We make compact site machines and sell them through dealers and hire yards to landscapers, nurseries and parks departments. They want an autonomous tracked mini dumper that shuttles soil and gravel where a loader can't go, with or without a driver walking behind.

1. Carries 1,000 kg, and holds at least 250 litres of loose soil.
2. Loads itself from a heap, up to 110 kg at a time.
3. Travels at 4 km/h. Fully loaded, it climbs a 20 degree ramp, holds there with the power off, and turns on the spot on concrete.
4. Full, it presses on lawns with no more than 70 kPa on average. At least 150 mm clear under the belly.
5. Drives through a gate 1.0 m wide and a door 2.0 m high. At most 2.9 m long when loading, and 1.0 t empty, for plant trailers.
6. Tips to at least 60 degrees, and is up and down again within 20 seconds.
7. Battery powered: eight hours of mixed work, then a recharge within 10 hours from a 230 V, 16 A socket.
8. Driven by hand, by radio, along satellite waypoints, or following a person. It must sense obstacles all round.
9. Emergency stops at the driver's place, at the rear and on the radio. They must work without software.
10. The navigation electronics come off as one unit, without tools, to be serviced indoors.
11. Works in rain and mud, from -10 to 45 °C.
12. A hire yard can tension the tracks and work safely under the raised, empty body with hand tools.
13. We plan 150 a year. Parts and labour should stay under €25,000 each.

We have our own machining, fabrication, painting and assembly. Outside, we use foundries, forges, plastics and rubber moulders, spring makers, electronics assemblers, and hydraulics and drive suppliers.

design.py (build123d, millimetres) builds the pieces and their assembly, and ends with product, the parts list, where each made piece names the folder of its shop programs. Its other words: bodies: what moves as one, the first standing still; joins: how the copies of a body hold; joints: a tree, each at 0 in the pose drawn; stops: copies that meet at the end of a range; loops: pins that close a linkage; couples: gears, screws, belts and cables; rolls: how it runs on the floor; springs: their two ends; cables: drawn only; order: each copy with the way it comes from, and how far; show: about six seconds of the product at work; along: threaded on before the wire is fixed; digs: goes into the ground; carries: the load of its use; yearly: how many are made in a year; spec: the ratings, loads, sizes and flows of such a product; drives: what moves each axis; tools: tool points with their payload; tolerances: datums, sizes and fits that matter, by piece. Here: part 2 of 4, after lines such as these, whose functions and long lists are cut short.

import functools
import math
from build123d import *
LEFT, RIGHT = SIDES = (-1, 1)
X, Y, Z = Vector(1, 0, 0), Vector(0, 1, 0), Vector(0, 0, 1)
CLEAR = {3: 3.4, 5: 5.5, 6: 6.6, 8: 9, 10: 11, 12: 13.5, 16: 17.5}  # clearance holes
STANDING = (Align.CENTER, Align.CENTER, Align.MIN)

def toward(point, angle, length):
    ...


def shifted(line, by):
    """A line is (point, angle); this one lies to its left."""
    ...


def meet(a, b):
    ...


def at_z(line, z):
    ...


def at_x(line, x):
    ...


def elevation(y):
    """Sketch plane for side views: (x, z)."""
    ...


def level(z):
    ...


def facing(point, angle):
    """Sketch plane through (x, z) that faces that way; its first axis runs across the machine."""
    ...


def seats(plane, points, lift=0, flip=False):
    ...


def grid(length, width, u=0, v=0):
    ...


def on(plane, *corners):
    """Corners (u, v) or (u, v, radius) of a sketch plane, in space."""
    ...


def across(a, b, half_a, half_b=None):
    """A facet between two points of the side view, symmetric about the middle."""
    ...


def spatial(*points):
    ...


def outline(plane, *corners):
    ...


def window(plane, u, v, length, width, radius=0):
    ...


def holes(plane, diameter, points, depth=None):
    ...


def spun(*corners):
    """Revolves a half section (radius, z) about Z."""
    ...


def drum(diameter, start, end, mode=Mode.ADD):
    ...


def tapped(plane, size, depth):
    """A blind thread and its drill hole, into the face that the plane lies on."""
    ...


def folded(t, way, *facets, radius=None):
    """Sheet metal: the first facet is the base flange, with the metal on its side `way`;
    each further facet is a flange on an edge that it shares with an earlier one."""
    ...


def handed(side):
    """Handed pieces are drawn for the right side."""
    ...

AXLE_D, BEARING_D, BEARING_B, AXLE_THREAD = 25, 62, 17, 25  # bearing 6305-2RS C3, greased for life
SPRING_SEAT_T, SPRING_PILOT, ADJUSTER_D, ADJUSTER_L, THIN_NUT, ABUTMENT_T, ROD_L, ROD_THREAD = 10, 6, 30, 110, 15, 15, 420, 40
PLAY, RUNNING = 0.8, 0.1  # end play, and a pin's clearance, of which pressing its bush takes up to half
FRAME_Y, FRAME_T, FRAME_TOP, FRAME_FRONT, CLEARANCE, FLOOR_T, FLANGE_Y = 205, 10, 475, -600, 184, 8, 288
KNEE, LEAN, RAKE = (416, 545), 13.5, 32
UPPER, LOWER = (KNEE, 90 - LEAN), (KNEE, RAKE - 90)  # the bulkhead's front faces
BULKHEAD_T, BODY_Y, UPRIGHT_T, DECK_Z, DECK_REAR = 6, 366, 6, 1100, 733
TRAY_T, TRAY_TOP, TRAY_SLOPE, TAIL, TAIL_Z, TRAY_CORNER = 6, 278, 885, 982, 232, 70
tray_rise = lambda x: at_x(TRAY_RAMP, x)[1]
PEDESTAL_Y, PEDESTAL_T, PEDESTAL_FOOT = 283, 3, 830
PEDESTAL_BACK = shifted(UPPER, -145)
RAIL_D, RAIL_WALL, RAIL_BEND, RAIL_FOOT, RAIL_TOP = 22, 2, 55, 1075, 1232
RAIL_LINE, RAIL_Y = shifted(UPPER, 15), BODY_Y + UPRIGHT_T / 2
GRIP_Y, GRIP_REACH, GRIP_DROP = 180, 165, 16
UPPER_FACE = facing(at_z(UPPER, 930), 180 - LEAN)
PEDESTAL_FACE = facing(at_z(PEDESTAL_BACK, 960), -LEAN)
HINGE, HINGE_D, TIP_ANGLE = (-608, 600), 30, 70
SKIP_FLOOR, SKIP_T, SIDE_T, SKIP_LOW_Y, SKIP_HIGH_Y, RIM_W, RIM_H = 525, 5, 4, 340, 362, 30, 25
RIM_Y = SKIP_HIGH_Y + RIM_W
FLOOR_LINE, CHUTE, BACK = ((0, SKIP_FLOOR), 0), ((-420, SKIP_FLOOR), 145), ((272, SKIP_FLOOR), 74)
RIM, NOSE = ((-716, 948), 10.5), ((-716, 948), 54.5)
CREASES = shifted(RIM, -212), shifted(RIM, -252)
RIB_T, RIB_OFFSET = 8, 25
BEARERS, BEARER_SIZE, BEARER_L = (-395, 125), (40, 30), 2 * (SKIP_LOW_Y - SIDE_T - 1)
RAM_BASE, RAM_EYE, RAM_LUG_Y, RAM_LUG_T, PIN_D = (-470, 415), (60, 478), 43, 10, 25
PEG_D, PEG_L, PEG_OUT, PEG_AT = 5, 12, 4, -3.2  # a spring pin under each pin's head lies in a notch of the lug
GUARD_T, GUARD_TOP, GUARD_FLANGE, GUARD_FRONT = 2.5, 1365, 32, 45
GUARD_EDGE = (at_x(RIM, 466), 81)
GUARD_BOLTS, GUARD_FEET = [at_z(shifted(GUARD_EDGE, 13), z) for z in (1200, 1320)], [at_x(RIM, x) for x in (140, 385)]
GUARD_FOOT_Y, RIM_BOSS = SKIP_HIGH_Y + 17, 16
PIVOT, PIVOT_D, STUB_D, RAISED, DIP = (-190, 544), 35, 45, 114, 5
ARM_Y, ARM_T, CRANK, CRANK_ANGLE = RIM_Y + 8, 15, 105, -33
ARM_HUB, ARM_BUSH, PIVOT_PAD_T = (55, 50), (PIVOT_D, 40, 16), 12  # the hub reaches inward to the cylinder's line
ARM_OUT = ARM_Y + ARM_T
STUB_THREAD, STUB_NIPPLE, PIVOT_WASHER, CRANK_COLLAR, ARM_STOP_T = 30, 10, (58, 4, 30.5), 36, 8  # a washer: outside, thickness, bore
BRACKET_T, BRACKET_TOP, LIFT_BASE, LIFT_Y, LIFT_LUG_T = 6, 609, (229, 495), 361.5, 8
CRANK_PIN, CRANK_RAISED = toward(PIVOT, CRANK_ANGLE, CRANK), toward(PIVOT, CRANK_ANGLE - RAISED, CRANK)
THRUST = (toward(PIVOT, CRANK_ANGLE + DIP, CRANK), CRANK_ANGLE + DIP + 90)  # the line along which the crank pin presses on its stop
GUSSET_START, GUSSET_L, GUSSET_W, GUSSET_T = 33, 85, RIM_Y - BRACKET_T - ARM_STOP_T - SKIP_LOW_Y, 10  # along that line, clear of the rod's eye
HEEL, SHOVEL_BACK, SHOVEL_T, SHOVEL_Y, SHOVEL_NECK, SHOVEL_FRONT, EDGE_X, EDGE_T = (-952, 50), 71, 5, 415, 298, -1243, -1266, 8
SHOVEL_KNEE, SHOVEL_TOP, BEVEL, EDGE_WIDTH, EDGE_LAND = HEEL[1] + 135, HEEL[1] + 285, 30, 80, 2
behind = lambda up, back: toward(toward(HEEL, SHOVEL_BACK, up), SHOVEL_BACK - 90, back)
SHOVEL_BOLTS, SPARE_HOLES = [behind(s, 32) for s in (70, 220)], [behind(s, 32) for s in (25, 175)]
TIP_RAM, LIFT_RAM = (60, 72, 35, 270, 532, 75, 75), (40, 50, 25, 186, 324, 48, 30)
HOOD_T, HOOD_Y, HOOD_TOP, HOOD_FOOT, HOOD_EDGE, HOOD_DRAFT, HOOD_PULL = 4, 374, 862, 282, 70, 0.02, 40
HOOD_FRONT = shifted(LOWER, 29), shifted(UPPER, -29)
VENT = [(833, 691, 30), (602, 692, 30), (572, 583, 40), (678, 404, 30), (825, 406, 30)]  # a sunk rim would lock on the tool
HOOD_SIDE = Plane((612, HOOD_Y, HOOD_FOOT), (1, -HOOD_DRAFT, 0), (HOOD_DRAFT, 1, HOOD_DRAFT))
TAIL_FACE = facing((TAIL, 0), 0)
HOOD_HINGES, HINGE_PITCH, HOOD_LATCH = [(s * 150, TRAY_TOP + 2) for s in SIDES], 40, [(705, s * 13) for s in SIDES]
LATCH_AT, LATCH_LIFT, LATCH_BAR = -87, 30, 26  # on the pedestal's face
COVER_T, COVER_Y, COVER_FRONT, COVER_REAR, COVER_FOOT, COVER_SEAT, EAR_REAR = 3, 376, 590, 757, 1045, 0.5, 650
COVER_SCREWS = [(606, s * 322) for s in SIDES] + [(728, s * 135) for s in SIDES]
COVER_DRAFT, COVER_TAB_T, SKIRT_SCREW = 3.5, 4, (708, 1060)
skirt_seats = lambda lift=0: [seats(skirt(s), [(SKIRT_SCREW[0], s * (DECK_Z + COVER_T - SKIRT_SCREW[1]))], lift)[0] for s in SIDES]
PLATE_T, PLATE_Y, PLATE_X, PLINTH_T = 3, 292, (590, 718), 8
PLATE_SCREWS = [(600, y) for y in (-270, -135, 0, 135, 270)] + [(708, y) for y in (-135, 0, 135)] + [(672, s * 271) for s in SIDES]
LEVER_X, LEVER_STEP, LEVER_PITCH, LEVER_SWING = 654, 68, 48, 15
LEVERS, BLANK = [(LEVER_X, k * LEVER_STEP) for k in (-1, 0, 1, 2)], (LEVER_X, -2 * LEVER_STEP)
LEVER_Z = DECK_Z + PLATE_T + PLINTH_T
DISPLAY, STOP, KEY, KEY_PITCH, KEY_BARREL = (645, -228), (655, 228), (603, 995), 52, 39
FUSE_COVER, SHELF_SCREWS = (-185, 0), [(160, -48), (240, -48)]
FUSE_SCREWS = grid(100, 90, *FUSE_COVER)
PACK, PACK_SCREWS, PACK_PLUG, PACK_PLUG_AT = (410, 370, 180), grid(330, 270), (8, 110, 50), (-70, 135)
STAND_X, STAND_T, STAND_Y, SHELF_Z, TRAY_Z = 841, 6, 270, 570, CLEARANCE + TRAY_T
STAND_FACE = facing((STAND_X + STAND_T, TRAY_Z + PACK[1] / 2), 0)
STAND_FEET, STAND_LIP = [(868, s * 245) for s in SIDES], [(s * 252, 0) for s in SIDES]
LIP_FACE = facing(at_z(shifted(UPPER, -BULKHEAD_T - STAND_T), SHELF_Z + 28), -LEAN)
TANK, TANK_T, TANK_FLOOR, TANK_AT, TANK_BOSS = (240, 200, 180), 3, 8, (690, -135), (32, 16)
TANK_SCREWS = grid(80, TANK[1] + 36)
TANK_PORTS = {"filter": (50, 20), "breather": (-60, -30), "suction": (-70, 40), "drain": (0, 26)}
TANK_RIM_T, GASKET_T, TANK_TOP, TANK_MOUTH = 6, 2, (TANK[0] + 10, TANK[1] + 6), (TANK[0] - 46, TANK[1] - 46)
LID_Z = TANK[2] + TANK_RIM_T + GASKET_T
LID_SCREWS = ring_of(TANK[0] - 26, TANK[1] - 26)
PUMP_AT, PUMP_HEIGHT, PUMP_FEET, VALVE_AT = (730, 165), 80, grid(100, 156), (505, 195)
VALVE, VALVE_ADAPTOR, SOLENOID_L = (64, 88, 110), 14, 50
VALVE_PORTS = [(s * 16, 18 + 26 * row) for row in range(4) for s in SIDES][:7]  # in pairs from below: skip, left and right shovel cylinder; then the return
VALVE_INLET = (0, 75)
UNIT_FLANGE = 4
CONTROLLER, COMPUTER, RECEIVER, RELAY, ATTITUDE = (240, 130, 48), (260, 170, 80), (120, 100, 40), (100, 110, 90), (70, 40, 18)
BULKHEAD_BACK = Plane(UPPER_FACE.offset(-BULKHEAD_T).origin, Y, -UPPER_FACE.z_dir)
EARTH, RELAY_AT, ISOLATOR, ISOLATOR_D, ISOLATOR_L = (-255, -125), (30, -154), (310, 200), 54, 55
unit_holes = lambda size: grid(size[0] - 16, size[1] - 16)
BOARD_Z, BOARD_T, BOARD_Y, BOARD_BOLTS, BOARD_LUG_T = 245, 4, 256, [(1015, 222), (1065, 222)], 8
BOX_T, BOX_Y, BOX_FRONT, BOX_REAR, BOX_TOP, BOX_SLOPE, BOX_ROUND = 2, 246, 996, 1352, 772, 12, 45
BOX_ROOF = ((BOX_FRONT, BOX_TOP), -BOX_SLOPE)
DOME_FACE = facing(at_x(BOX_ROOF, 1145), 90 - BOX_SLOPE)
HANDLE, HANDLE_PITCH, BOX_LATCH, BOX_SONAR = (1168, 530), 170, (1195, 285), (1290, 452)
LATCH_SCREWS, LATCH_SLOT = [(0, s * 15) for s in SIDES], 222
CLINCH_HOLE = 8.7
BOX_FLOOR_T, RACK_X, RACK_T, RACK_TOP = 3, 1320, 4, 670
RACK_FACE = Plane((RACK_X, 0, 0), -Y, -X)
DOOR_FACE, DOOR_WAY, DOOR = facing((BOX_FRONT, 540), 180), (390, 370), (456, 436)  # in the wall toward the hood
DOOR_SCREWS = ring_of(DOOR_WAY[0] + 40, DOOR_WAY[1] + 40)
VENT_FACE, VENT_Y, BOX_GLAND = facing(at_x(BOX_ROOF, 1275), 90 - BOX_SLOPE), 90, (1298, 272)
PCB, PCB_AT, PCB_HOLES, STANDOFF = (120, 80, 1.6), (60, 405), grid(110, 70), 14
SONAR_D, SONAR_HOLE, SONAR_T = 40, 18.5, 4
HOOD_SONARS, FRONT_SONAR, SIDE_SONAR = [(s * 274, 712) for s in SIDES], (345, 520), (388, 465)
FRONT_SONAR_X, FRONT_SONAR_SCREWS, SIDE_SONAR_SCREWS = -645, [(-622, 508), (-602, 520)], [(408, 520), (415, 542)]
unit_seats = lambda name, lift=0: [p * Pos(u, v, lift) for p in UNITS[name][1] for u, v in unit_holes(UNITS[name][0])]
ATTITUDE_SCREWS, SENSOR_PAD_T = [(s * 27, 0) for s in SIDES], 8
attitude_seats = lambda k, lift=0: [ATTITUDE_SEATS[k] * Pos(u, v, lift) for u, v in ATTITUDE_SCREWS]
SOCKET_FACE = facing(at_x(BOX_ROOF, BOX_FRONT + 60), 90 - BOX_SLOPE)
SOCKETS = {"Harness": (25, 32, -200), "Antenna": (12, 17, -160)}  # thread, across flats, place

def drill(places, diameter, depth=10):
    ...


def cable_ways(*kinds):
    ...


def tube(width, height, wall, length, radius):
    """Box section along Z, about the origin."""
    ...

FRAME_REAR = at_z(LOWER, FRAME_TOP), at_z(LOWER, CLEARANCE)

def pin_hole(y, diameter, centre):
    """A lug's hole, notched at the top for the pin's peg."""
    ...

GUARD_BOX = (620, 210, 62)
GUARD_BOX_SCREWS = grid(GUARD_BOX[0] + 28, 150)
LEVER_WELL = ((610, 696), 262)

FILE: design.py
def make_bulkhead():
    top = at_z(UPPER, DECK_Z)
    with BuildPart() as p:
        add(folded(BULKHEAD_T, X, across(KNEE, top, BODY_Y), across(KNEE, at_z(LOWER, CLEARANCE), BODY_Y),
                   on(level(DECK_Z), (top[0], -BODY_Y), (top[0], BODY_Y), (EAR_REAR - 6, BODY_Y), (EAR_REAR - 6, 345, 6), (DECK_REAR, 345, 15),
                      (DECK_REAR, -345, 15), (EAR_REAR - 6, -345, 6), (EAR_REAR - 6, -BODY_Y))))
        cable_ways("Hose grommet", "Sensor grommet", "Plug grommet")
        drill(unit_seats("Controller") + unit_seats("Fuse block") + unit_seats("Safety relay") + seats(BULKHEAD_BACK, [EARTH]), 6)
        holes(UPPER_FACE, CLEAR[6], GUARD_BOX_SCREWS, 10)
        holes(UPPER_FACE, ISOLATOR_D + 1, [ISOLATOR], 10)
        holes(UPPER_FACE, 6, grid(ISOLATOR_D + 2, ISOLATOR_D + 2, *ISOLATOR), 10)
        holes(LIP_FACE, CLEAR[8], STAND_LIP, 12)
        (front, rear), half = LEVER_WELL
        extrude(window(level(DECK_Z), (front + rear) / 2, 0, rear - front, 2 * half, 12), BULKHEAD_T, dir=-Z, mode=Mode.SUBTRACT)
        holes(level(DECK_Z), 6, PLATE_SCREWS, 6)
        holes(level(DECK_Z), 5, COVER_SCREWS, 6)
    return p.part


def make_upright():
    front, rear, under, behind_it = shifted(UPPER, 27), shifted(UPPER, -24), shifted(LOWER, -24), shifted(LOWER, 24)
    ear = shifted(RAIL_LINE, -RAIL_D / 2)
    with BuildPart() as p:
        extrude(outline(elevation(0), at_z(under, TRAY_TOP), at_z(behind_it, TRAY_TOP), meet(rear, behind_it), (*at_z(rear, COVER_FOOT), 6),
                        (EAR_REAR, COVER_FOOT, 4), (EAR_REAR, DECK_Z), (EAR_REAR - 4, 1170, 25),
                        (*at_z(ear, 1180), 0), at_z(ear, RAIL_FOOT), at_z(front, RAIL_FOOT), (*at_z(front, 622), 15), (318, 556, 32), (*at_z(under, 482), 15)),
                        UPRIGHT_T / 2, both=True)
        holes(elevation(0), 34, [(364, 555)])  # lifting eye
        holes(elevation(0), 6, SIDE_SONAR_SCREWS)
    return p.part


def make_tray_wall():
    y, corner, front = BODY_Y + TRAY_T, TAIL - TRAY_CORNER, shifted(LOWER, -24)
    flanks = [on(elevation(s * y), (corner, TRAY_TOP), at_z(front, TRAY_TOP), (*at_z(front, CLEARANCE), 10), (TRAY_SLOPE, CLEARANCE), (corner, tray_rise(corner)))
              for s in SIDES]
    corners = [spatial((TAIL, s * (y - TRAY_CORNER), TRAY_TOP), (corner, s * y, TRAY_TOP), (corner, s * y, tray_rise(corner)), (TAIL, s * (y - TRAY_CORNER), TAIL_Z))
               for s in SIDES]
    with BuildPart() as p:
        add(folded(TRAY_T, -X, across((TAIL, TAIL_Z), (TAIL, TRAY_TOP), y - TRAY_CORNER), *corners, *flanks, radius=20))
        holes(TAIL_FACE, 6, [(u + s * HINGE_PITCH / 2, v - 20) for u, v in HOOD_HINGES for s in SIDES], TRAY_T + 1)
    return p.part


def make_tray_floor():
    front, corner, rear = toward(FRAME_REAR[1], RAKE, BULKHEAD_T)[0], TAIL - TRAY_CORNER - 8, TAIL - TRAY_T
    slope = [(TRAY_SLOPE, BODY_Y), (corner, BODY_Y), (rear, BODY_Y - rear + corner)]
    with BuildPart() as p:
        add(folded(TRAY_T, Z, across((front, CLEARANCE), (TRAY_SLOPE, CLEARANCE), BODY_Y),
                   spatial(*[(x, y, tray_rise(x)) for x, y in slope], *[(x, -y, tray_rise(x)) for x, y in slope[::-1]])))
        drill(unit_seats("Charger") + unit_seats("Power box"), 6)
        holes(level(TRAY_Z), CLEAR[8], STAND_FEET, 7)
        holes(level(TRAY_Z), 10, [(700, s * 267) for s in SIDES], 7)  # drains
    return p.part


def make_pedestal():
    top, front = DECK_Z - BULKHEAD_T, shifted(UPPER, -BULKHEAD_T)
    head, foot = at_z(PEDESTAL_BACK, top), at_z(PEDESTAL_BACK, PEDESTAL_FOOT)
    flanks = [on(elevation(s * PEDESTAL_Y), foot, head, (at_z(front, top)[0] + 8, top), at_z(front, top - 8), at_z(front, PEDESTAL_FOOT)) for s in SIDES]
    with BuildPart() as p:
        add(folded(PEDESTAL_T, -X, across(foot, at_z(PEDESTAL_BACK, top - 1), PEDESTAL_Y), *flanks, radius=20))
        holes(elevation(0), KEY_BARREL + 1, [KEY])
        holes(elevation(0), 5.5, grid(KEY_PITCH, KEY_PITCH, *KEY))
        extrude(window(PEDESTAL_FACE, *FUSE_COVER, 80, 70, 6), 5, both=True, mode=Mode.SUBTRACT)
        keyhole = [window(PEDESTAL_FACE, 0, LATCH_AT + 10, 11, 44, 5), window(PEDESTAL_FACE, 0, LATCH_AT + LATCH_LIFT, LATCH_BAR + 4, 14, 3)]
        extrude(keyhole, 5, both=True, mode=Mode.SUBTRACT)  # the hood latch's T goes in at the top, and draws against the wall below
        holes(PEDESTAL_FACE, CLINCH_HOLE, FUSE_SCREWS + SHELF_SCREWS, 5)
        cable_ways("Pedestal grommet")
    return p.part


def make_fuse_cover():
    with BuildPart() as p:
        extrude(window(Plane.XY, 0, 0, 120, 110, 8), 2, dir=Z)
        holes(Plane.XY, CLEAR[6], [(u - FUSE_COVER[0], v) for u, v in FUSE_SCREWS])
    return p.part


def make_controller_cover():
    w, h, deep = GUARD_BOX[0] / 2, GUARD_BOX[1] / 2, GUARD_BOX[2]
    walls = [spatial((s * w, -h, deep), (s * w, h, deep), (s * w, h, 2), (s * w, -h, 2)) for s in SIDES]
    feet = [spatial((s * w, -h, 2), (s * w, h, 2), (s * (w + 26), h, 2, 5), (s * (w + 26), -h, 2, 5)) for s in SIDES]
    roof = spatial((5 - w, -h, deep), (w - 5, -h, deep), (w - 5, -h, 1), (5 - w, -h, 1))
    with BuildPart() as p:
        add(folded(2, -Z, on(level(deep), (-w, -h), (w, -h), (w, h), (-w, h)), *walls, *feet, roof))
        holes(Plane.XY, CLEAR[6], GUARD_BOX_SCREWS, 5)
    return p.part


def hoop(half, reach):
    """A U of tube: its crown lies along X, its legs run to -Y."""
    with BuildLine() as path:
        FilletPolyline((-half, -reach), (-half, 0), (half, 0), (half, -reach), radius=RAIL_BEND)
    with BuildSketch(Plane((-half, -reach, 0), X, Y)) as ring:
        Circle(RAIL_D / 2)
        Circle(RAIL_D / 2 - RAIL_WALL, mode=Mode.SUBTRACT)
    sweep(ring.sketch, path.wire())


RAIL_CROWN = at_z(RAIL_LINE, RAIL_TOP)
RAIL_LEG = math.dist(RAIL_CROWN, at_z(RAIL_LINE, RAIL_FOOT + 3))


def make_guard_rail():
    with BuildPart() as p:
        hoop(RAIL_Y, RAIL_LEG)
    return p.part


def make_grip_bar():
    with BuildPart() as p:
        hoop(GRIP_Y, GRIP_REACH - RAIL_D / 2)
    return p.part


# ================================================================ skip
def make_skip_shell():
    low, high = SKIP_LOW_Y - SIDE_T, SKIP_HIGH_Y - SIDE_T

    def wall(line, foot, head):
        steps = [(foot, low), (meet(line, shifted(CREASES[1], 2)), low), (meet(line, shifted(CREASES[0], 2)), high), (head, high)]
        return spatial(*[(x, y, z) for (x, z), y in steps], *[(x, -y, z) for (x, z), y in steps[::-1]])

    lip = meet(CHUTE, NOSE)
    with BuildPart() as p:
        add(folded(SKIP_T, Z, across(CHUTE[0], BACK[0], low), wall(CHUTE, CHUTE[0], lip), wall(BACK, BACK[0], meet(BACK, shifted(RIM, -1))),
                   across(lip, toward(lip, CHUTE[1] + 90, 24), high)))
    return p.part


def make_skip_side(side):
    chute, floor, back = shifted(CHUTE, 4), shifted(FLOOR_LINE, -4), shifted(BACK, -4)
    high, low = ([meet(chute, c), meet(c, back)] for c in CREASES)
    with BuildPart() as p:
        add(folded(SIDE_T, -Y, on(elevation(SKIP_HIGH_Y), meet(back, RIM), RIM[0], meet(NOSE, chute), *high),
                   on(elevation(SKIP_HIGH_Y), *high) + on(elevation(SKIP_LOW_Y), *low[::-1]),
                   on(elevation(SKIP_LOW_Y), *low[::-1], meet(chute, floor), meet(floor, back))))
        handed(side)
    return p.part


def make_sensor_pad():
    with BuildPart() as p:
        extrude(window(Plane.XY, 0, 0, ATTITUDE[0] + 2, ATTITUDE[1] + 2, 8), SENSOR_PAD_T, dir=-Z)
        holes(Plane.XY, 5, ATTITUDE_SCREWS)
    return p.part


RIM_MITRE = (NOSE[1] - RIM[1]) / 2
SIDE_RIM_L = math.dist(RIM[0], meet(RIM, shifted(BACK, -RIM_H)))
NOSE_RIM_L = math.dist(RIM[0], meet(NOSE, CHUTE)) + 24


def rim_tube(length, way):
    """Box section along Z, hanging under X = 0, mitred at its start."""
    outer, inner = (window(level(-way * 20), -RIM_H / 2, 0, RIM_H - 2 * w, RIM_W - 2 * w, 3 - w).outer_wire() for w in (0, 2))
    extrude(Face(outer, [inner]), length + 20, dir=Z * way)
    split(bisect_by=Plane((0, 0, 0), z_dir=(math.sin(math.radians(RIM_MITRE)), 0, way * math.cos(math.radians(RIM_MITRE)))))


def make_side_rim(side):
    with BuildPart() as p:
        rim_tube(SIDE_RIM_L, 1)
        drill([Pos(0, side * (SKIP_HIGH_Y + RIM_W / 2 - GUARD_FOOT_Y), math.dist(RIM[0], f)) * Rot(0, 90, 0) for f in GUARD_FEET], RIM_BOSS + 0.2, RIM_H)
    return p.part


def make_rim_boss():
    with BuildPart() as p:
        drum(RIM_BOSS, 0, RIM_H)
        chamfer(p.edges().filter_by(GeomType.CIRCLE), 0.5)
        Hole(4)
    return p.part


def make_nose_rim():
    with BuildPart() as p:
        rim_tube(NOSE_RIM_L, -1)
    return p.part


def make_rear_rim():
    with BuildPart() as p:
        tube(RIM_W, RIM_H, 2, 2 * (SKIP_HIGH_Y - SIDE_T), 3)
    return p.part


def make_bearer():
    with BuildPart() as p:
        tube(*BEARER_SIZE, 3, BEARER_L, 5)
    return p.part


def make_hinge_rib():
    under = lambda up, out, r=0: (*toward(toward(CHUTE[0], CHUTE[1], up), CHUTE[1] + 90, out), r)
    with BuildPart() as p:
        extrude(outline(elevation(0), under(5, 0), under(462, 0), under(455, 58, 25), under(395, 58, 25), under(370, 28, 20), under(262, 28, 20), under(228, 84, 32),
                        under(166, 84, 32), under(132, 28, 20), under(32, 22)), RIB_T / 2, both=True)
        pin_hole(0, HINGE_D, HINGE)
        holes(elevation(0), 34, [under(425, 29)[:2]])  # lifting eye
    return p.part


def make_keel():
    front, rear, low = BEARERS[0] + BEARER_SIZE[0] / 2, BEARERS[1] - BEARER_SIZE[0] / 2, SKIP_FLOOR - BEARER_SIZE[1]
    x, z = RAM_EYE
    with BuildPart() as p:
        extrude(outline(elevation(0), (front, SKIP_FLOOR), (front, low), (x - 220, low - 5, 60), (x - 20, z - 36, 40), (rear - 8, z - 36, 32), (rear, low),
                        (rear, SKIP_FLOOR)), RAM_LUG_T / 2, both=True)
        pin_hole(0, PIN_D, RAM_EYE)
    return p.part


def make_side_bracket(side):
    (x, z), (px, pz), rear, front = LIFT_BASE, PIVOT, 294, -262
    with BuildPart() as p:
        add(folded(BRACKET_T, -Y, on(elevation(RIM_Y), (rear, BRACKET_TOP), (front, BRACKET_TOP), (front - 12, 575, 15), (px - 48, pz - 42, 30),
                                     (px + 40, pz - 42, 30), (px + 80, 556, 15), (95, 556, 20),
                                   (140, 535, 20), (x - 27, 532, 12), (x - 27, z - 28, 24), (x + 35, z - 28, 24), (rear, z + 10, 20)),
                   on(level(BRACKET_TOP), (rear, RIM_Y), (front, RIM_Y), (front, SKIP_LOW_Y), (rear, SKIP_LOW_Y))))
        pin_hole(RIM_Y, PIN_D, LIFT_BASE)
        holes(elevation(RIM_Y), ARM_HUB[0] + 12, [PIVOT])  # clear of the arm's hub and its weld
        handed(side)
    return p.part


def make_lift_lug():
    x, z = LIFT_BASE
    with BuildPart() as p:
        extrude(outline(elevation(0), (x - 27, SKIP_FLOOR), (x - 27, z - 28, 24), (x + 28, z - 28, 24), (x + 36, SKIP_FLOOR)), LIFT_LUG_T / 2, both=True)
        holes(elevation(0), PIN_D + 0.2, [LIFT_BASE])
    return p.part


def make_pivot_pad():
    (x, z), top, half = PIVOT, BRACKET_TOP - BRACKET_T, 72
    with BuildPart() as p:
        extrude(outline(elevation(0), (x - half, top), (x - half, SKIP_FLOOR, 8), (x - 28, z - 34, 20), (x + 28, z - 34, 20), (x + half, SKIP_FLOOR, 8),
                        (x + half, top)), PIVOT_PAD_T / 2, both=True)
        holes(elevation(0), STUB_D + 0.3, [PIVOT])
    return p.part


def make_arm_stop():
    """The crank pin's collar lands in its cradle, before the cylinder is home."""
    pin, angle, top = THRUST[0], CRANK_ANGLE + DIP, BRACKET_TOP - 22
    face = toward(pin, angle + 90, CRANK_COLLAR / 2 - 4)
    inner, outer = toward(face, angle, -28), toward(face, angle, 22)
    with BuildPart() as p:
        extrude(outline(elevation(0), (*inner, 6), (*outer, 4), (*at_z(shifted(THRUST, -2 * GUSSET_T), top), 6), (inner[0] - 8, top, 6)), ARM_STOP_T / 2, both=True)
        holes(elevation(0), CRANK_COLLAR, [pin])
    return p.part


def make_stop_gusset():
    """It carries the stop's thrust into the skip's side."""
    with BuildPart() as p:
        extrude(window(Plane.XY, 0, 0, GUSSET_W, GUSSET_L, 1), GUSSET_T / 2, both=True)
    return p.part


STUB_END = ARM_OUT + PLAY - SKIP_LOW_Y
STUB_TIP, STUB_OUTLET = STUB_END + PIVOT_WASHER[1] + THIN_NUT + 1, STUB_END - PLAY - ARM_HUB[1] / 2
STUB_WAY, STUB_SCREW = STUB_TIP - STUB_OUTLET + 2, STUB_TIP - STUB_END - 3  # the thread runs out under the washer


def make_pivot_stub(greased=True):
    shoulder, r, nose = STUB_END - ARM_HUB[1] - 2 * PLAY, (PIVOT_D - RUNNING) / 2, STUB_THREAD / 2
    with BuildPart() as p:
        spun((0, 0), (STUB_D / 2, 0), (STUB_D / 2, shoulder), (r, shoulder), (r, STUB_END - 0.4), (r - 0.4, STUB_END), (nose, STUB_END), (nose, STUB_TIP - 1),
             (nose - 1, STUB_TIP), (0, STUB_TIP))
        tapped(level(STUB_TIP), 6, STUB_NIPPLE)
        if greased:  # from the nipple to the pocket between the bushes
            revolve(outline(Plane.XZ, (0, STUB_TIP), (2.5, STUB_TIP), (2.5, STUB_TIP - STUB_WAY), (0, STUB_TIP - STUB_WAY - 1.5)), Axis.Z, mode=Mode.SUBTRACT)
            holes(elevation(0), 4, [(0, STUB_OUTLET)])
    return p.part


PIN_HEAD, PIN_GREASE, PIN_OUTLET = 5, 19, -17


def peg_seat(diameter):
    return Plane(((diameter - RUNNING) / 2, 0, PEG_AT), Y, X)


def make_pin(diameter, grip, greased=False, pegged=True):
    """A headed pin, kept by a bolt and washer; its peg keeps it from turning in the lugs."""
    r, head, end = (diameter - RUNNING) / 2, diameter / 2 + 5, -grip - PLAY
    with BuildPart() as p:
        spun((0, PIN_HEAD), (head - 1, PIN_HEAD), (head, PIN_HEAD - 1), (head, 0), (r, 0), (r, end + 1), (r - 1, end), (0, end))
        tapped(Plane((0, 0, end), X, -Z), 12, AXLE_THREAD)
        if pegged:
            floor = r + PEG_OUT - PEG_L
            revolve(outline(level(PEG_AT), (r, 0), (r, PEG_D / 2), (floor, PEG_D / 2), (floor - 0.3 * PEG_D, 0)), Axis((0, 0, PEG_AT), X), mode=Mode.SUBTRACT)
        if greased:
            tapped(level(PIN_HEAD), 6, PIN_GREASE)
            holes(elevation(0), 4, [(0, PIN_OUTLET)])
    return p.part


def make_peg():
    with BuildPart() as p:
        drum(PEG_D, PEG_OUT - PEG_L, PEG_OUT)
        Hole(PEG_D / 2 - 1)
    return p.part


HINGE_GRIP, RAM_GRIP, LIFT_GRIP = 2 * RIB_OFFSET + RIB_T, 2 * RAM_LUG_Y + RAM_LUG_T, RIM_Y - SKIP_LOW_Y + SIDE_T + LIFT_LUG_T
GUARD_SLOPE = (at_z(GUARD_EDGE, GUARD_TOP), 27.5)


def make_guard_wing(side):
    foot, head, nose = GUARD_EDGE[0], GUARD_SLOPE[0], at_x(GUARD_SLOPE, GUARD_FRONT + 8)
    flange = lambda a, b: on(elevation(SKIP_HIGH_Y), a, b) + [(v, 4) for v, _ in on(elevation(RIM_Y), b, a)]
    low = shifted(RIM, GUARD_T)
    with BuildPart() as p:
        add(folded(GUARD_T, -Y, on(elevation(SKIP_HIGH_Y), meet(GUARD_EDGE, low), head, nose, at_x(low, GUARD_FRONT)),
                   flange(head, at_x(GUARD_SLOPE, GUARD_FRONT + 30)), flange(at_x(low, 110), at_x(low, foot[0] - 15))))
        holes(elevation(SKIP_HIGH_Y), CLEAR[8], GUARD_BOLTS)
        for f in GUARD_FEET:
            holes(facing(f, RIM[1] + 90), CLEAR[8], [(GUARD_FOOT_Y, 0)], 5)
        handed(side)
    return p.part


def make_guard_panel():
    face, y = shifted(GUARD_EDGE, GUARD_FLANGE), SKIP_HIGH_Y - GUARD_T
    foot, head = meet(face, shifted(RIM, 3)), at_z(face, GUARD_TOP - 12)
    back = lambda p, by=GUARD_FLANGE: toward(p, GUARD_EDGE[1] - 90, by)
    neck = toward(head, GUARD_EDGE[1], -6)
    toe = toward(foot, GUARD_EDGE[1], 8)
    with BuildPart() as p:
        add(folded(GUARD_T, X, across(foot, head, y), *[on(elevation(s * y), toe, neck, (*back(neck), 4), (*back(toe), 4)) for s in SIDES],
                   across(head, back(head), y - 6)))
        holes(elevation(0), CLEAR[8], GUARD_BOLTS)
    return p.part


# ================================================================ shovel
def make_arm(side):
    (x, z), (cx, cz) = PIVOT, CRANK_PIN
    with BuildPart() as p:
        extrude(outline(elevation(0), (x + 15, z + 66, 70), (-775, 460, 260), (*behind(300, 4), 60), (*behind(0, 4), 20), (*behind(0, 62), 20),
                        (*behind(275, 62), 60), (-735, 398, 210),
                        (x - 75, z - 42, 120), (cx + 12, cz - 36, 28), (cx + 42, cz + 12, 28)), ARM_T / 2, both=True)
        holes(elevation(0), ARM_HUB[0] + 0.3, [PIVOT])
        holes(elevation(0), PIN_D + 0.2, [CRANK_PIN])
        holes(elevation(0), CLEAR[12], SHOVEL_BOLTS + SPARE_HOLES)
        if side == LEFT:
            drill([Pos(0, ARM_Y + ARM_T / 2, 0) * s for s in attitude_seats(2)], 5, ARM_T + 1)
    return p.part


CRANK_EYE = LIFT_Y - LIFT_RAM[6] / 2 - PLAY


def make_crank_pin():
    r, shoulder, end, top = (PIN_D - RUNNING) / 2, LIFT_Y + LIFT_RAM[6] / 2 + PLAY - ARM_Y, CRANK_EYE - ARM_Y, ARM_T + 3
    with BuildPart() as p:
        spun((0, end), (r - 0.8, end), (r, end + 0.8), (r, shoulder), (CRANK_COLLAR / 2, shoulder), (CRANK_COLLAR / 2, 0), (r, 0), (r, top - 0.8), (r - 0.8, top), (0, top))
        tapped(Plane((0, 0, end), X, -Z), 12, AXLE_THREAD)
    return p.part


def make_shovel_shell():
    top, wide = at_z((HEEL, SHOVEL_BACK), SHOVEL_TOP), behind(255, 0)
    back = [(HEEL, SHOVEL_Y), (wide, SHOVEL_Y), (top, SHOVEL_NECK + 6)]
    with BuildPart() as p:
        add(folded(SHOVEL_T, Z, across((SHOVEL_FRONT, HEEL[1]), HEEL, SHOVEL_Y),
                   spatial(*[(x, y, z) for (x, z), y in back], *[(x, -y, z) for (x, z), y in back[::-1]])))
    return p.part


def make_shovel_cheek(side):
    back, y, floor = shifted((HEEL, SHOVEL_BACK), SHOVEL_T), SHOVEL_Y - 3, HEEL[1] + SHOVEL_T
    knee, corner = [(SHOVEL_FRONT + 32, SHOVEL_KNEE), toward(at_z(back, SHOVEL_KNEE), 180, 0.9)], at_z(back, floor)
    with BuildPart() as p:
        add(folded(SHOVEL_T, -Y, on(elevation(y), *knee, at_z(back, floor + 6), (corner[0] - 6, floor), (SHOVEL_FRONT, floor), (SHOVEL_FRONT, floor + 92, 10)),
                   on(elevation(y), *knee) + on(elevation(SHOVEL_NECK), toward(at_z(back, SHOVEL_TOP), 180, 1), (-1030, SHOVEL_TOP, 25))))
        handed(side)
    return p.part


def make_cutting_edge():
    with BuildPart() as p:
        extrude(outline(elevation(0), (0, 0), (EDGE_WIDTH, 0), (EDGE_WIDTH, EDGE_T), at_z(((0, EDGE_LAND), BEVEL), EDGE_T), (0, EDGE_LAND)), SHOVEL_Y, both=True)
    return p.part


def make_shovel_lug():
    with BuildPart() as p:
        extrude(outline(elevation(0), behind(30, 0), behind(250, 0), (*behind(245, 56), 18), (*behind(40, 56), 18)), ARM_T / 2, both=True)
        holes(elevation(0), 12, SHOVEL_BOLTS)
    return p.part


# ---------------------------------------------------------------- cylinders, bought: z along the axis, pins along y
EYE_D, PISTON, BASE = 42, 24, 32


def eye(width, way):
    """With its bronze bush, and a grease nipple that points that way."""
    Cylinder(EYE_D / 2, width, rotation=(90, 0, 0))
    with Locations(Plane(way * (EYE_D / 2 - 1), z_dir=way)):
        Cylinder(3.25, 11, align=STANDING)


def make_barrel(size, ports, nipple):
    bore, outside, rod, stroke, closed, width, _ = size
    floor, end = BASE + 10, closed - 44
    with BuildPart() as p:
        eye(width, nipple)
        with Locations((0, 0, 10)):
            Box(30, min(width, 40), BASE - 8, align=STANDING)
        drum(outside, BASE, end)
        with Locations(*[Plane(ports * outside / 2 + Z * z, z_dir=ports) for z in (floor + 8, end - 26)]):
            Cylinder(11, 20)  # G1/4 ports
        with Locations(Plane(ports * (outside / 2 + 6) + Z * (floor + 10), Z, ports)):
            Box(36, 30, 28)  # load-holding valve, on the barrel itself
        drum(bore, floor, floor + stroke + PISTON, Mode.SUBTRACT)
        drum(rod + 0.1, floor, end, Mode.SUBTRACT)
        holes(elevation(0), PIN_D, [(0, 0)])
    return p.part


def make_rod(size):
    bore, _, rod, _, closed, _, width = size
    with BuildPart() as p:
        eye(width, Z)
        drum(rod, BASE + 10 - closed, -14)
        drum(bore - 0.1, BASE + 10 - closed, BASE + 10 + PISTON - closed)
        holes(elevation(0), PIN_D, [(0, 0)])
    return p.part


def ram_seat(base, tip, y, side, at):
    return Plane((at[0], y, at[1]), Y.cross(Vector(tip[0] - base[0], 0, tip[1] - base[1])) * side, (tip[0] - base[0], 0, tip[1] - base[1])).location


# ================================================================ hood and console
@functools.cache
def hood_body(inset, low):
    """The hood's outside, or with an inset the room within it, run on past its trimmed edges."""
    slope, rise, ridge, nape = (shifted(line, -inset) for line in (((790, HOOD_TOP), -14.5), ((835, 861), 9.5), ((835, 861), -11), ((982, 832), -94)))
    with BuildPart() as p:
        extrude(outline(elevation(0), (0, low), (TAIL - inset, low), (*at_x(slope, TAIL - inset), 100 - inset), (*at_z(slope, HOOD_TOP - inset), 300 - inset),
                        (0, HOOD_TOP - inset)), 450, both=True)
        for wall in (HOOD_SIDE, Plane((HOOD_SIDE.origin.X, -HOOD_Y, HOOD_FOOT), z_dir=(HOOD_DRAFT, -1, HOOD_DRAFT))):
            split(bisect_by=wall.offset(-inset), keep=Keep.BOTTOM)
        fillet([e for e in p.edges() if abs(e.center().Y) > 300 and e.center().X > 1 and e.center().Z > low + 1], HOOD_EDGE - inset)
    with BuildPart() as crown:
        extrude(outline(elevation(0), (740, 640), at_z(nape, 640), (*meet(nape, ridge), 80 - inset), (*meet(ridge, rise), 200 - inset), at_x(rise, 740)),
                215 - inset, both=True)
        fillet([e for e in crown.edges() if abs(e.center().Y) > 200 and e.center().X > 741 and e.center().Z > 641], 24 - inset)
    return p.part + crown.part


def hood_trim():
    lower, upper = HOOD_FRONT
    brow, heel = at_z(upper, HOOD_TOP - HOOD_T), (TAIL - HOOD_T, HOOD_FOOT)
    return [toward(brow, HOOD_PULL, 30), brow, meet(upper, lower), at_z(lower, HOOD_FOOT), heel, toward(heel, HOOD_PULL, 30), (TAIL + 30, HOOD_TOP + 30)]


HOOD_NOTCH = (at_z(PEDESTAL_BACK, HOOD_TOP)[0] + 8, PEDESTAL_Y + 6, 26)
HOOD_FLANK = 294  # where the side walls round off
trim_way = lambda side: Vector(-HOOD_DRAFT, side, -HOOD_DRAFT).normalized()  # square to the other side wall
on_hood = lambda points: [(x - HOOD_SIDE.origin.X, HOOD_FOOT - z, *r) for x, z, *r in points]


def make_hood():
    rear, half, radius = HOOD_NOTCH
    with BuildPart() as p:
        add(hood_body(0, 200))
        add(hood_body(HOOD_T, 100), mode=Mode.SUBTRACT)
        flanks = [Solid.extrude(outline(elevation(s * HOOD_FLANK), *hood_trim()), trim_way(s) * 100) for s in SIDES]
        add(Solid.extrude(outline(elevation(-HOOD_FLANK), *hood_trim()), Y * 2 * HOOD_FLANK).fuse(*flanks), mode=Mode.INTERSECT)
        add([Solid.extrude(outline(elevation(s * HOOD_FLANK), *VENT), trim_way(s) * 100) for s in SIDES], mode=Mode.SUBTRACT)
        extrude(window(level(HOOD_TOP), rear - 100, 0, 200, 2 * half, radius), 20, both=True, mode=Mode.SUBTRACT)
        holes(TAIL_FACE, CLEAR[6], [(u + s * HINGE_PITCH / 2, v + 22) for u, v in HOOD_HINGES for s in SIDES], 6)
        holes(TAIL_FACE, SONAR_HOLE, HOOD_SONARS, 8)
        holes(level(HOOD_TOP), CLEAR[6], HOOD_LATCH, 6)
    return p.part


GRILLE_T, GRILLE_LAP, MESH_D, MESH_STEP, MESH_ROW, TAPE_T = 1.5, 14, 9, 15, 13, 1


def make_grille_tape():
    opening = outline(Plane.XY, *on_hood(VENT)).outer_wire()
    with BuildPart() as p:
        extrude(Face(opening.offset_2d(GRILLE_LAP), [opening.offset_2d(2)]), TAPE_T / 2, both=True)
    return p.part


def make_grille():
    corners = on_hood(VENT)
    opening = outline(Plane.XY, *corners)
    sides = [(Vector(a[:2]), (Vector(b[:2]) - Vector(a[:2])).normalized()) for a, b in zip(corners, corners[1:] + corners[:1])]
    spots = [Vector(i * MESH_STEP + j % 2 * MESH_STEP / 2, -j * MESH_ROW) for i in range(-5, 18) for j in range(8, 34)]
    spots = [s for s in spots if all((s - a).cross(way).Z > MESH_D / 2 + 3 for a, way in sides)]
    with BuildPart() as p:
        extrude(Face(opening.outer_wire().offset_2d(GRILLE_LAP), [Wire.make_circle(MESH_D / 2, Plane(s)) for s in spots]), GRILLE_T / 2, both=True)
    return p.part


def make_hood_hinge():
    with BuildPart() as p:
        Box(HINGE_PITCH + 20, 66, 2, align=STANDING)
        with Locations((0, 0, 5)):
            Cylinder(4.5, HINGE_PITCH + 20, rotation=(0, 90, 0))
        holes(Plane.XY, CLEAR[6], grid(HINGE_PITCH, 42, 0, 1))
    return p.part


def make_hood_latch():
    bar = PEDESTAL_FACE.from_local_coords((0, LATCH_AT, -PEDESTAL_T - 3)) - Vector(HOOD_LATCH[0][0], 0, HOOD_TOP)
    with BuildPart() as p:
        extrude(window(Plane.XY, 0, 0, 56, 42, 3), 2, dir=Z)
        extrude(outline(elevation(0), (-10, 2), (10, 2), (12, 12), (55, 15), (55, 19), (-14, 19), (-14, 10)), 5, both=True)
        with Locations(bar):
            Cylinder(2.5, -bar.X - 10, rotation=(0, 90, 0), align=STANDING)
            Cylinder(3, LATCH_BAR, rotation=(90, 0, 0))
        holes(Plane.XY, CLEAR[6], [(0, y) for _, y in HOOD_LATCH], 3)
    return p.part


@functools.cache
def cover_body(inset, low):
    top = DECK_Z + COVER_T - inset
    with BuildPart() as p:
        extrude(outline(level(top), (500, 5 + inset - COVER_Y), (COVER_REAR - 4 - inset, 5 + inset - COVER_Y), (COVER_REAR - 4 - inset, COVER_Y - 5 - inset),
                        (500, COVER_Y - 5 - inset)), top - low, dir=-Z, taper=-COVER_DRAFT)
        fillet([e for e in p.edges() if e.center().X > 740 and abs(e.center().Y) > 300 and low + 1 < e.center().Z < top - 1], 30 - inset)
        fillet([e for e in p.edges() if e.center().Z > top - 0.1 and e.center().X > 501], 20 - inset)
    return p.part


COVER_BAY, COVER_EAR = (PLATE_X[1] + 3, PLATE_Y + 7, 50), (EAR_REAR + 4, COVER_Y - 28, 8)  # rear edge, side edge, corner radius


def make_console_cover():
    with BuildPart() as p:
        add(cover_body(0, COVER_FOOT))
        add(cover_body(COVER_T, COVER_FOOT - 10), mode=Mode.SUBTRACT)
        split(bisect_by=Plane.YZ.offset(COVER_FRONT))
        rear, half, radius = COVER_BAY
        extrude(window(level(DECK_Z), rear - 100, 0, 200, 2 * half, radius), 10, both=True, mode=Mode.SUBTRACT)
        rear, inner, radius = COVER_EAR
        extrude([window(level(DECK_Z), rear - 50, s * (inner + 30), 100, 60, radius) for s in SIDES], 80, both=True, mode=Mode.SUBTRACT)
        with Locations(*seats(level(DECK_Z + COVER_T), COVER_SCREWS)):
            CounterBoreHole(CLEAR[5] / 2, 6, COVER_SEAT, 6)
        drill(skirt_seats(), CLEAR[5], 6)
    return p.part


def make_cover_tab():  # behind the skirt's screw, from the ear's edge
    with BuildPart() as p:
        extrude(outline(Plane.XY, (EAR_REAR - SKIRT_SCREW[0], -10), (10, -10, 8), (10, 10, 8), (EAR_REAR - SKIRT_SCREW[0], 10)), COVER_TAB_T, dir=-Z)
        Hole(2.5)
    return p.part


lever_screws = [s for centre in LEVERS + [BLANK] for s in grid(LEVER_PITCH, LEVER_PITCH, *centre)]

def make_lever_plate():
    front, rear = PLATE_X
    with BuildPart() as p:
        extrude(outline(level(DECK_Z), (front, -PLATE_Y, 6), (rear, -PLATE_Y, 45), (rear, PLATE_Y, 45), (front, PLATE_Y, 6)), PLATE_T, dir=Z)
        extrude(window(level(DECK_Z), LEVER_X, 0, 64, 4 * LEVER_STEP + 64, 4), PLATE_T, dir=Z, mode=Mode.SUBTRACT)
        holes(level(DECK_Z), CLEAR[6], PLATE_SCREWS)
        holes(level(DECK_Z), 52.5, [DISPLAY])  # 52 mm gauge
        holes(level(DECK_Z), 22.5, [STOP])  # 22 mm panel button
    return p.part


def make_plinth():
    with BuildPart() as p:
        extrude(window(level(LEVER_Z), LEVER_X, 0, 84, 4 * LEVER_STEP + 88, 10), PLINTH_T, dir=-Z)
        holes(level(LEVER_Z), 45, LEVERS + [BLANK])
        holes(level(LEVER_Z), 5, lever_screws)
    return p.part


def make_blanking_plate():
    with BuildPart() as p:
        extrude(window(Plane.XY, 0, 0, 64, 64, 5), 4, dir=Z)
        holes(Plane.XY, CLEAR[5], grid(LEVER_PITCH, LEVER_PITCH))
    return p.part


def make_lever_base():
    with BuildPart() as p:
        extrude(window(Plane.XY, 0, 0, 62, 62, 4), 4, dir=Z)
        drum(44, -48, 0)
        spun((0, 4), (27, 4), (27, 12), (22, 16), (24, 22), (18, 27), (20, 33), (17, 40), (0, 40))  # boot
        Sphere(12.05, mode=Mode.SUBTRACT)
        lean = math.radians(LEVER_SWING)
        throw = lambda z: z * math.tan(lean) + 5 / math.cos(lean)
        extrude(outline(elevation(0), (-throw(0), 0), (throw(0), 0), (throw(41), 41), (-throw(41), 41)), 5.2, both=True, mode=Mode.SUBTRACT)  # gate
        holes(Plane.XY, CLEAR[5], grid(LEVER_PITCH, LEVER_PITCH))
    return p.part


def make_lever(crank):
    with BuildPart() as p:
        Sphere(12)
        drum(10, 0, 60)
        with Locations(Pos(0, 0, 60) * Rot(crank, 0, 0)):
            Sphere(5.5)
            Cylinder(5, 62, align=STANDING)
        with Locations(Pos(0, 0, 60) * Rot(crank, 0, 0) * Pos(0, 0, 60)):
            Cone(7, 11.5, 28, align=STANDING)
            with Locations((0, 0, 30)):
                Sphere(12)
    return p.part


def make_display():
    with BuildPart() as p:
        spun((0, -40), (26, -40), (26, 0), (30, 0), (30, 4), (28, 7), (25, 7), (25, 5), (0, 5))
    return p.part


def make_stop_body(skirt):
    with BuildPart() as p:
        spun((0, -42), (11, -42), (11, 0), (skirt / 2, 0), (skirt / 2, 10), (skirt / 2 - 6, 14), (skirt / 2 - 6, 20), (0, 20))
    return p.part


def make_stop_cap(diameter):
    with BuildPart() as p:
        spun((0, 20), (diameter / 2, 20, 2), (diameter / 2, 42, 14), (0, 46))
    return p.part


def make_panel_nut(thread, flats, height=5):
    with BuildPart() as p:
        with BuildSketch():
            RegularPolygon(flats / 2, 6, major_radius=False)
            Circle(thread / 2, mode=Mode.SUBTRACT)
        extrude(amount=height)
    return p.part


def make_panel_unit(key):
    """Key switch or mains inlet: its flange lies behind the pedestal's side."""
    with BuildPart() as p:
        extrude(window(level(-PEDESTAL_T), 0, 0, 64, 64, 5), 8, dir=-Z)
        drum(KEY_BARREL, -50, 12)
        if key:
            extrude(window(level(12), 0, 0, 24, 4, 1), 22, dir=Z)
        else:
            drum(32, 6, 12, Mode.SUBTRACT)
        holes(level(-PEDESTAL_T), 5, grid(KEY_PITCH, KEY_PITCH), 9)
    return p.part


def make_key_bezel():
    with BuildPart() as p:
        spun((KEY_BARREL / 2, 0), (30, 0), (29, 11, 4), (KEY_BARREL / 2, 12))
    return p.part


# ================================================================ under the hood
def make_battery():
    length, width, height = PACK
    with BuildPart() as p:
        with Locations((0, 0, 2)):
            Box(length, width, height - 2, align=STANDING)
        fillet(p.edges().filter_by(Axis.X), 6)
        with Locations(*PACK_SCREWS):
            Cylinder(25, 2, align=STANDING)  # feet
        with Locations(((length + PACK_PLUG[0]) / 2, *PACK_PLUG_AT)):
            Box(*PACK_PLUG)  # power and management plug
        holes(Plane.XY, 10, PACK_SCREWS, 18)
    return p.part


def make_battery_stand():
    lip = shifted(UPPER, -BULKHEAD_T - STAND_T)
    back = STAND_X + STAND_T
    path = [(back + 36, TRAY_Z + STAND_T), (back, TRAY_Z + STAND_T), (back, SHELF_Z), at_z(lip, SHELF_Z), at_z(lip, SHELF_Z + 45)]
    with BuildPart() as p:
        add(folded(STAND_T, -Z, *[across(a, b, STAND_Y) for a, b in zip(path, path[1:])]))
        holes(STAND_FACE, CLEAR[10], PACK_SCREWS, 7)
        holes(level(TRAY_Z), CLEAR[8], STAND_FEET, 7)
        holes(LIP_FACE, CLEAR[8], STAND_LIP, 7)
        drill(unit_seats("Inverter") + unit_seats("Converter"), 6, 7)
        drill(attitude_seats(0), 5, 7)
        holes(level(SHELF_Z), 6, [(TANK_AT[0] + u, TANK_AT[1] + v) for u, v in TANK_SCREWS] + [(VALVE_AT[0] + u, VALVE_AT[1] + v) for u, v in VALVE_SCREWS], 7)
        holes(level(SHELF_Z), 6, [(PUMP_AT[0] + u, PUMP_AT[1] + v) for u, v in PUMP_FEET], 7)
        extrude(window(level(SHELF_Z), 527, 35, 98, 110, 20), 7, both=True, mode=Mode.SUBTRACT)  # hose way
    return p.part


def make_unit(size, fins=0):
    """A sealed electronic unit on a base plate."""
    length, width, height = size
    with BuildPart() as p:
        extrude(window(Plane.XY, 0, 0, length, width, 4), UNIT_FLANGE, dir=Z)
        body = (length - 32, width) if length > width else (length, width - 32)
        extrude(window(level(UNIT_FLANGE), 0, 0, body[0] - 2, body[1] - 2, 6), height - UNIT_FLANGE, dir=Z)
        if fins:
            with Locations((0, 0, height)), GridLocations((body[0] - 24) / fins, 1, fins, 1):
                Box((body[0] - 24) / fins / 2, width, 20, mode=Mode.SUBTRACT)
        holes(Plane.XY, CLEAR[6], unit_holes(size))
    return p.part


def make_isolator():
    with BuildPart() as p:
        extrude(window(Plane.XY, 0, 0, 72, 72, 6), UNIT_FLANGE, dir=Z)
        drum(ISOLATOR_D, -ISOLATOR_L, 12)
        extrude(window(level(12), 0, 0, 14, 56, 5), 20, dir=Z)  # handle
        holes(elevation(0), 7, [(0, 24)])  # for a padlock
        holes(level(UNIT_FLANGE), CLEAR[6], grid(ISOLATOR_D + 2, ISOLATOR_D + 2), UNIT_FLANGE)
    return p.part


def make_earth_terminal():
    with BuildPart() as p:
        extrude(outline(Plane.XY, (-6.5, -6.5, 6), (6.5, -6.5, 6), (6.5, 6, 4), (2.5, 12), (-2.5, 12), (-6.5, 6, 4)), 1, dir=Z)
        with Locations((0, 15, 2.5)):
            Box(5, 10, 5)
        Hole(3.2)
    return p.part


def make_tank_shell():
    length, width, height = TANK
    path = [(-length / 2, height), (-length / 2, TANK_FLOOR), (length / 2, TANK_FLOOR), (length / 2, height)]
    with BuildPart() as p:
        add(folded(TANK_T, X, *[across(a, b, width / 2 - TANK_T) for a, b in zip(path, path[1:])]))
    return p.part


def make_tank_end(port):
    length, width, height = TANK
    y = width / 2
    with BuildPart() as p:
        add(folded(TANK_T, -Y, on(elevation(y), (-length / 2 - 3, TANK_T), (length / 2 + 3, TANK_T), (length / 2 + 3, height), (-length / 2 - 3, height)),
                   on(level(TANK_T), (-length / 2 + 15, y), (length / 2 - 15, y), (length / 2 - 15, y + 30, 5), (-length / 2 + 15, y + 30, 5))))
        holes(Plane.XY, CLEAR[6], TANK_SCREWS[1::2], 5)
        if port:
            holes(elevation(y), 24.3, [TANK_PORTS["suction"]])
        else:
            holes(elevation(y), TANK_BOSS[0] + 0.3, [TANK_PORTS["drain"]])
    return p.part


def make_frame(outside, opening, thickness, hole, screws):
    """A flat ring round an opening: rim or gasket."""
    with BuildPart() as p:
        extrude(window(Plane.XY, 0, 0, *outside, 6), thickness, dir=Z)
        extrude(window(Plane.XY, 0, 0, *opening, 15), thickness, dir=Z, mode=Mode.SUBTRACT)
        holes(Plane.XY, hole, screws)
    return p.part


def make_tank_rim():
    return make_frame(TANK_TOP, TANK_MOUTH, TANK_RIM_T, 6, LID_SCREWS)


def make_tank_gasket():
    return make_frame(TANK_TOP, TANK_MOUTH, GASKET_T, CLEAR[6], LID_SCREWS)


def make_tank_lid():
    with BuildPart() as p:
        extrude(window(level(LID_Z), 0, 0, *TANK_TOP, 6), TANK_T, dir=Z)
        holes(level(LID_Z), TANK_BOSS[0] + 0.3, [TANK_PORTS["filter"], TANK_PORTS["breather"]])
        holes(level(LID_Z), CLEAR[6], LID_SCREWS)
    return p.part


def make_tank_boss():
    with BuildPart() as p:
        drum(TANK_BOSS[0], -TANK_BOSS[1], 0)
        chamfer(p.edges().filter_by(GeomType.CIRCLE), 0.5)
        Hole(10)  # M20 x 1.5
    return p.part


def make_suction_spigot():
    with BuildPart() as p:
        spun((7, -TANK_T), (12, -TANK_T), (12, 10), (9.5, 12), (9.5, 34), (8.5, 35), (7, 35))  # for a 19 mm hose
    return p.part


def make_return_filter():
    """M20 into a boss of the lid; its drop tube ends well under the oil."""
    end = 45 - LID_Z
    with BuildPart() as p:
        spun((6, end), (8, end), (8, -14), (10, -14), (10, 0), (38, 0, 2), (38, 60, 8), (0, 60), (0, 52), (6, 52))
    return p.part


def make_filler_breather():
    with BuildPart() as p:
        spun((0, -100), (2, -100), (2, 32), (6, 32), (6, -14), (10, -14), (10, 0), (24, 0, 2), (24, 40, 8), (0, 40))  # with its dipstick
    return p.part


def make_drain_plug():
    with BuildPart() as p:
        drum(20, -12, 0)
        drum(26, 0, 4)
        with BuildSketch(level(4)):
            RegularPolygon(5, 6, major_radius=False)
        extrude(amount=-7, mode=Mode.SUBTRACT)
    return p.part


PUMP_L = 210


def make_pump_motor():
    with BuildPart() as p:
        with Locations((0, 0, PUMP_HEIGHT)):
            Cylinder(62, PUMP_L, rotation=(0, 90, 0))
            with GridLocations(14, 1, 12, 1):
                Cylinder(69, 5, rotation=(0, 90, 0))
        extrude(window(Plane.XY, 0, 0, 130, 176, 6), UNIT_FLANGE, dir=Z)
        Box(120, 60, 30, align=STANDING)
        with Locations((20, 0, PUMP_HEIGHT + 72)):
            Box(70, 70, 36)
        holes(Plane.XY, CLEAR[6], PUMP_FEET, 5)
    return p.part


def make_gear_pump():
    with BuildPart() as p:
        extrude(window(facing((-PUMP_L / 2, PUMP_HEIGHT), 180), 0, 0, 72, 88, 14), 62, dir=-X)
        with Locations((-PUMP_L / 2 - 32, 0, PUMP_HEIGHT)):
            Cylinder(12, 96, rotation=(90, 0, 0))  # G1/2 suction and G3/8 pressure
    return p.part


VALVE_SCREWS = grid(VALVE[0] + 16, 64)


def make_valve_block():
    with BuildPart() as p:
        extrude(window(Plane.XY, 0, 0, VALVE[0] + 32, VALVE[1] - 4, 4), UNIT_FLANGE, dir=Z)
        Box(*VALVE, align=STANDING)
        with Locations((0, 0, VALVE[2])), GridLocations(1, 44, 1, 2):
            Cylinder(19, SOLENOID_L, align=STANDING)  # solenoids
        for side, ports in ((LEFT, VALVE_PORTS), (RIGHT, [VALVE_INLET])):  # G1/4 adaptors, 19 across flats
            with BuildSketch(elevation(side * VALVE[1] / 2)), Locations(*ports):
                RegularPolygon(9.5, 6, major_radius=False)
            extrude(amount=VALVE_ADAPTOR, dir=Y * side)
        holes(Plane.XY, CLEAR[6], VALVE_SCREWS, 5)
    return p.part


# ================================================================ autonomy kit
def make_footboard_lug():
    with BuildPart() as p:
        extrude(outline(elevation(0), (TAIL, TRAY_TOP), (TAIL, TAIL_Z), (TAIL - 30, tray_rise(TAIL - 30)), (TAIL - 20, 203, 5), (1088, 203, 12), (1088, 242, 12),
                        (1025, 246, 15), (1005, TRAY_TOP, 8)), BOARD_LUG_T / 2, both=True)
        holes(elevation(0), CLEAR[10], BOARD_BOLTS)
    return p.part


def make_footboard():
    front, waist, rear = BOX_FRONT - 4, 1225, BOX_REAR + 2
    with BuildPart() as p:
        add(folded(BOARD_T, -Z, on(level(BOARD_Z), (front, BOARD_Y), (rear, BOARD_Y), (rear, -BOARD_Y), (front, -BOARD_Y)),
                   *[on(elevation(s * BOARD_Y), (front, BOARD_Z), (waist, BOARD_Z), (waist, 205, 12), (front, 205, 12)) for s in SIDES]))
        holes(elevation(0), CLEAR[10], BOARD_BOLTS)
        extrude(window(elevation(0), BOX_LATCH[0], LATCH_SLOT - 3.5, 10.6, 7), BOARD_Y, both=True, mode=Mode.SUBTRACT)
    return p.part


def make_box_body():
    corner = at_x(BOX_ROOF, BOX_REAR)
    flanks = [on(elevation(s * BOX_Y), (BOX_FRONT, BOARD_Z), (BOX_FRONT, BOX_TOP), (*corner, BOX_ROUND), (BOX_REAR, BOARD_Z)) for s in SIDES]
    with BuildPart() as p:
        add(folded(BOX_T, X, across((BOX_FRONT, BOARD_Z), (BOX_FRONT, BOX_TOP - 3), BOX_Y), *flanks))
        holes(elevation(0), CLEAR[6], [(HANDLE[0] + s * HANDLE_PITCH / 2, HANDLE[1]) for s in SIDES])
        holes(elevation(0), CLINCH_HOLE, [(BOX_LATCH[0] + v, BOX_LATCH[1]) for _, v in LATCH_SCREWS])
        holes(elevation(0), SONAR_HOLE, [BOX_SONAR])
        holes(elevation(0), 12.4, [BOX_GLAND])
        extrude(window(DOOR_FACE, 0, 0, *DOOR_WAY, 15), 5, both=True, mode=Mode.SUBTRACT)
        holes(DOOR_FACE, CLINCH_HOLE, DOOR_SCREWS, 5)
    return p.part


def make_box_roof():
    corner, half = at_x(BOX_ROOF, BOX_REAR), BOX_Y - BOX_T
    nose = [(at_x(BOX_ROOF, BOX_FRONT + BOX_T + 0.5), half - 3), (at_x(BOX_ROOF, BOX_FRONT + BOX_T + 3.5), half), (corner, half)]
    with BuildPart() as p:
        add(folded(BOX_T, -Z, spatial(*[(x, y, z) for (x, z), y in nose], *[(x, -y, z) for (x, z), y in nose[::-1]]), across(corner, (BOX_REAR, BOARD_Z), half),
                   radius=BOX_ROUND - BOX_T))
        holes(DOME_FACE, 22.5, [(0, 0)], 5)
        holes(VENT_FACE, 12.4, [(VENT_Y, 0)], 5)
        for thread, _, y in SOCKETS.values():
            holes(SOCKET_FACE, thread + 0.4, [(y, 0)], 5)
    return p.part


def make_box_floor():
    front, rear, half = BOX_FRONT + BOX_T, BOX_REAR - BOX_T, BOX_Y - BOX_T
    with BuildPart() as p:
        extrude(outline(level(BOARD_Z), (front, -half, 3), (rear, -half), (rear, half), (front, half, 3)), BOX_FLOOR_T, dir=Z)
    return p.part


def make_door_gasket():
    return make_frame(DOOR, DOOR_WAY, GASKET_T, CLEAR[6], DOOR_SCREWS)


def make_box_door():
    with BuildPart() as p:
        extrude(window(Plane.XY, 0, 0, *DOOR, 6), BOX_T, dir=Z)
        holes(Plane.XY, CLEAR[6], DOOR_SCREWS)
    return p.part


def make_handle():
    half = HANDLE_PITCH / 2
    with BuildPart() as p:
        extrude(outline(elevation(0), (-half - 12, 0), (12 - half, 0), (14 - half, 28, 8), (half - 14, 28, 8), (half - 12, 0), (half + 12, 0), (half + 8, 44, 16),
                        (-half - 8, 44, 16)), 11, both=True)
        holes(Plane.XY, 6, [(s * half, 0) for s in SIDES], 12)
    return p.part


def make_box_latch():
    """Toggle latch: x is up, and its hook draws up in a slot of the footboard's flange."""
    under, out = LATCH_SLOT - BOX_LATCH[1], BOARD_Y - BOX_Y
    with BuildPart() as p:
        extrude(window(Plane.XY, 0, 0, 40, 46, 3), 2, dir=Z)
        extrude(outline(elevation(0), (-6, 2), (6, 2), (6, out + 8), (under - 4, out + 5), (under - 4, out - 8), (under, out - 8), (under, out + 1), (-6, out + 1)),
                5, both=True)
        holes(Plane.XY, CLEAR[6], LATCH_SCREWS, 3)
    return p.part


def make_latch_lever():
    out = BOARD_Y - BOX_Y
    with BuildPart() as p:
        extrude(outline(elevation(0), (6, out), (70, out + 2, 2), (70, out + 10, 2), (6, out + 8)), 8, both=True)
    return p.part


def make_rack():  # welded to the box's floor and both flanks, with a flange along its top
    half = BOX_Y - BOX_T
    with BuildPart() as p:
        add(folded(RACK_T, X, across((RACK_X, RACK_TOP), (RACK_X, BOARD_Z + BOX_FLOOR_T), half), across((RACK_X, RACK_TOP), (RACK_X + 25, RACK_TOP), half)))
        drill(unit_seats("Computer") + unit_seats("Satellite receiver"), 6)
        holes(RACK_FACE, 4.2, [(PCB_AT[0] + u, PCB_AT[1] + v) for u, v in PCB_HOLES], 7)
    return p.part


def make_interface_board():
    with BuildPart() as p:
        Box(*PCB, align=STANDING)
        holes(Plane.XY, 3.2, PCB_HOLES)
    return p.part


def make_standoff():
    with BuildPart() as p:
        drum(4.2, 0, STANDOFF)
        Hole(1.5)
    return p.part


def make_clinch_nut():
    with BuildPart() as p:
        drum(CLINCH_HOLE, -0.9, 0)
        drum(11, 0, 4)
        Hole(3)
    return p.part


def make_sonar():
    with BuildPart() as p:
        spun((0, -30), (9, -30), (9, 0), (SONAR_D / 2, 0), (SONAR_D / 2, 14, 5), (12, 16), (12, 14), (0, 14))  # M18 x 1
    return p.part
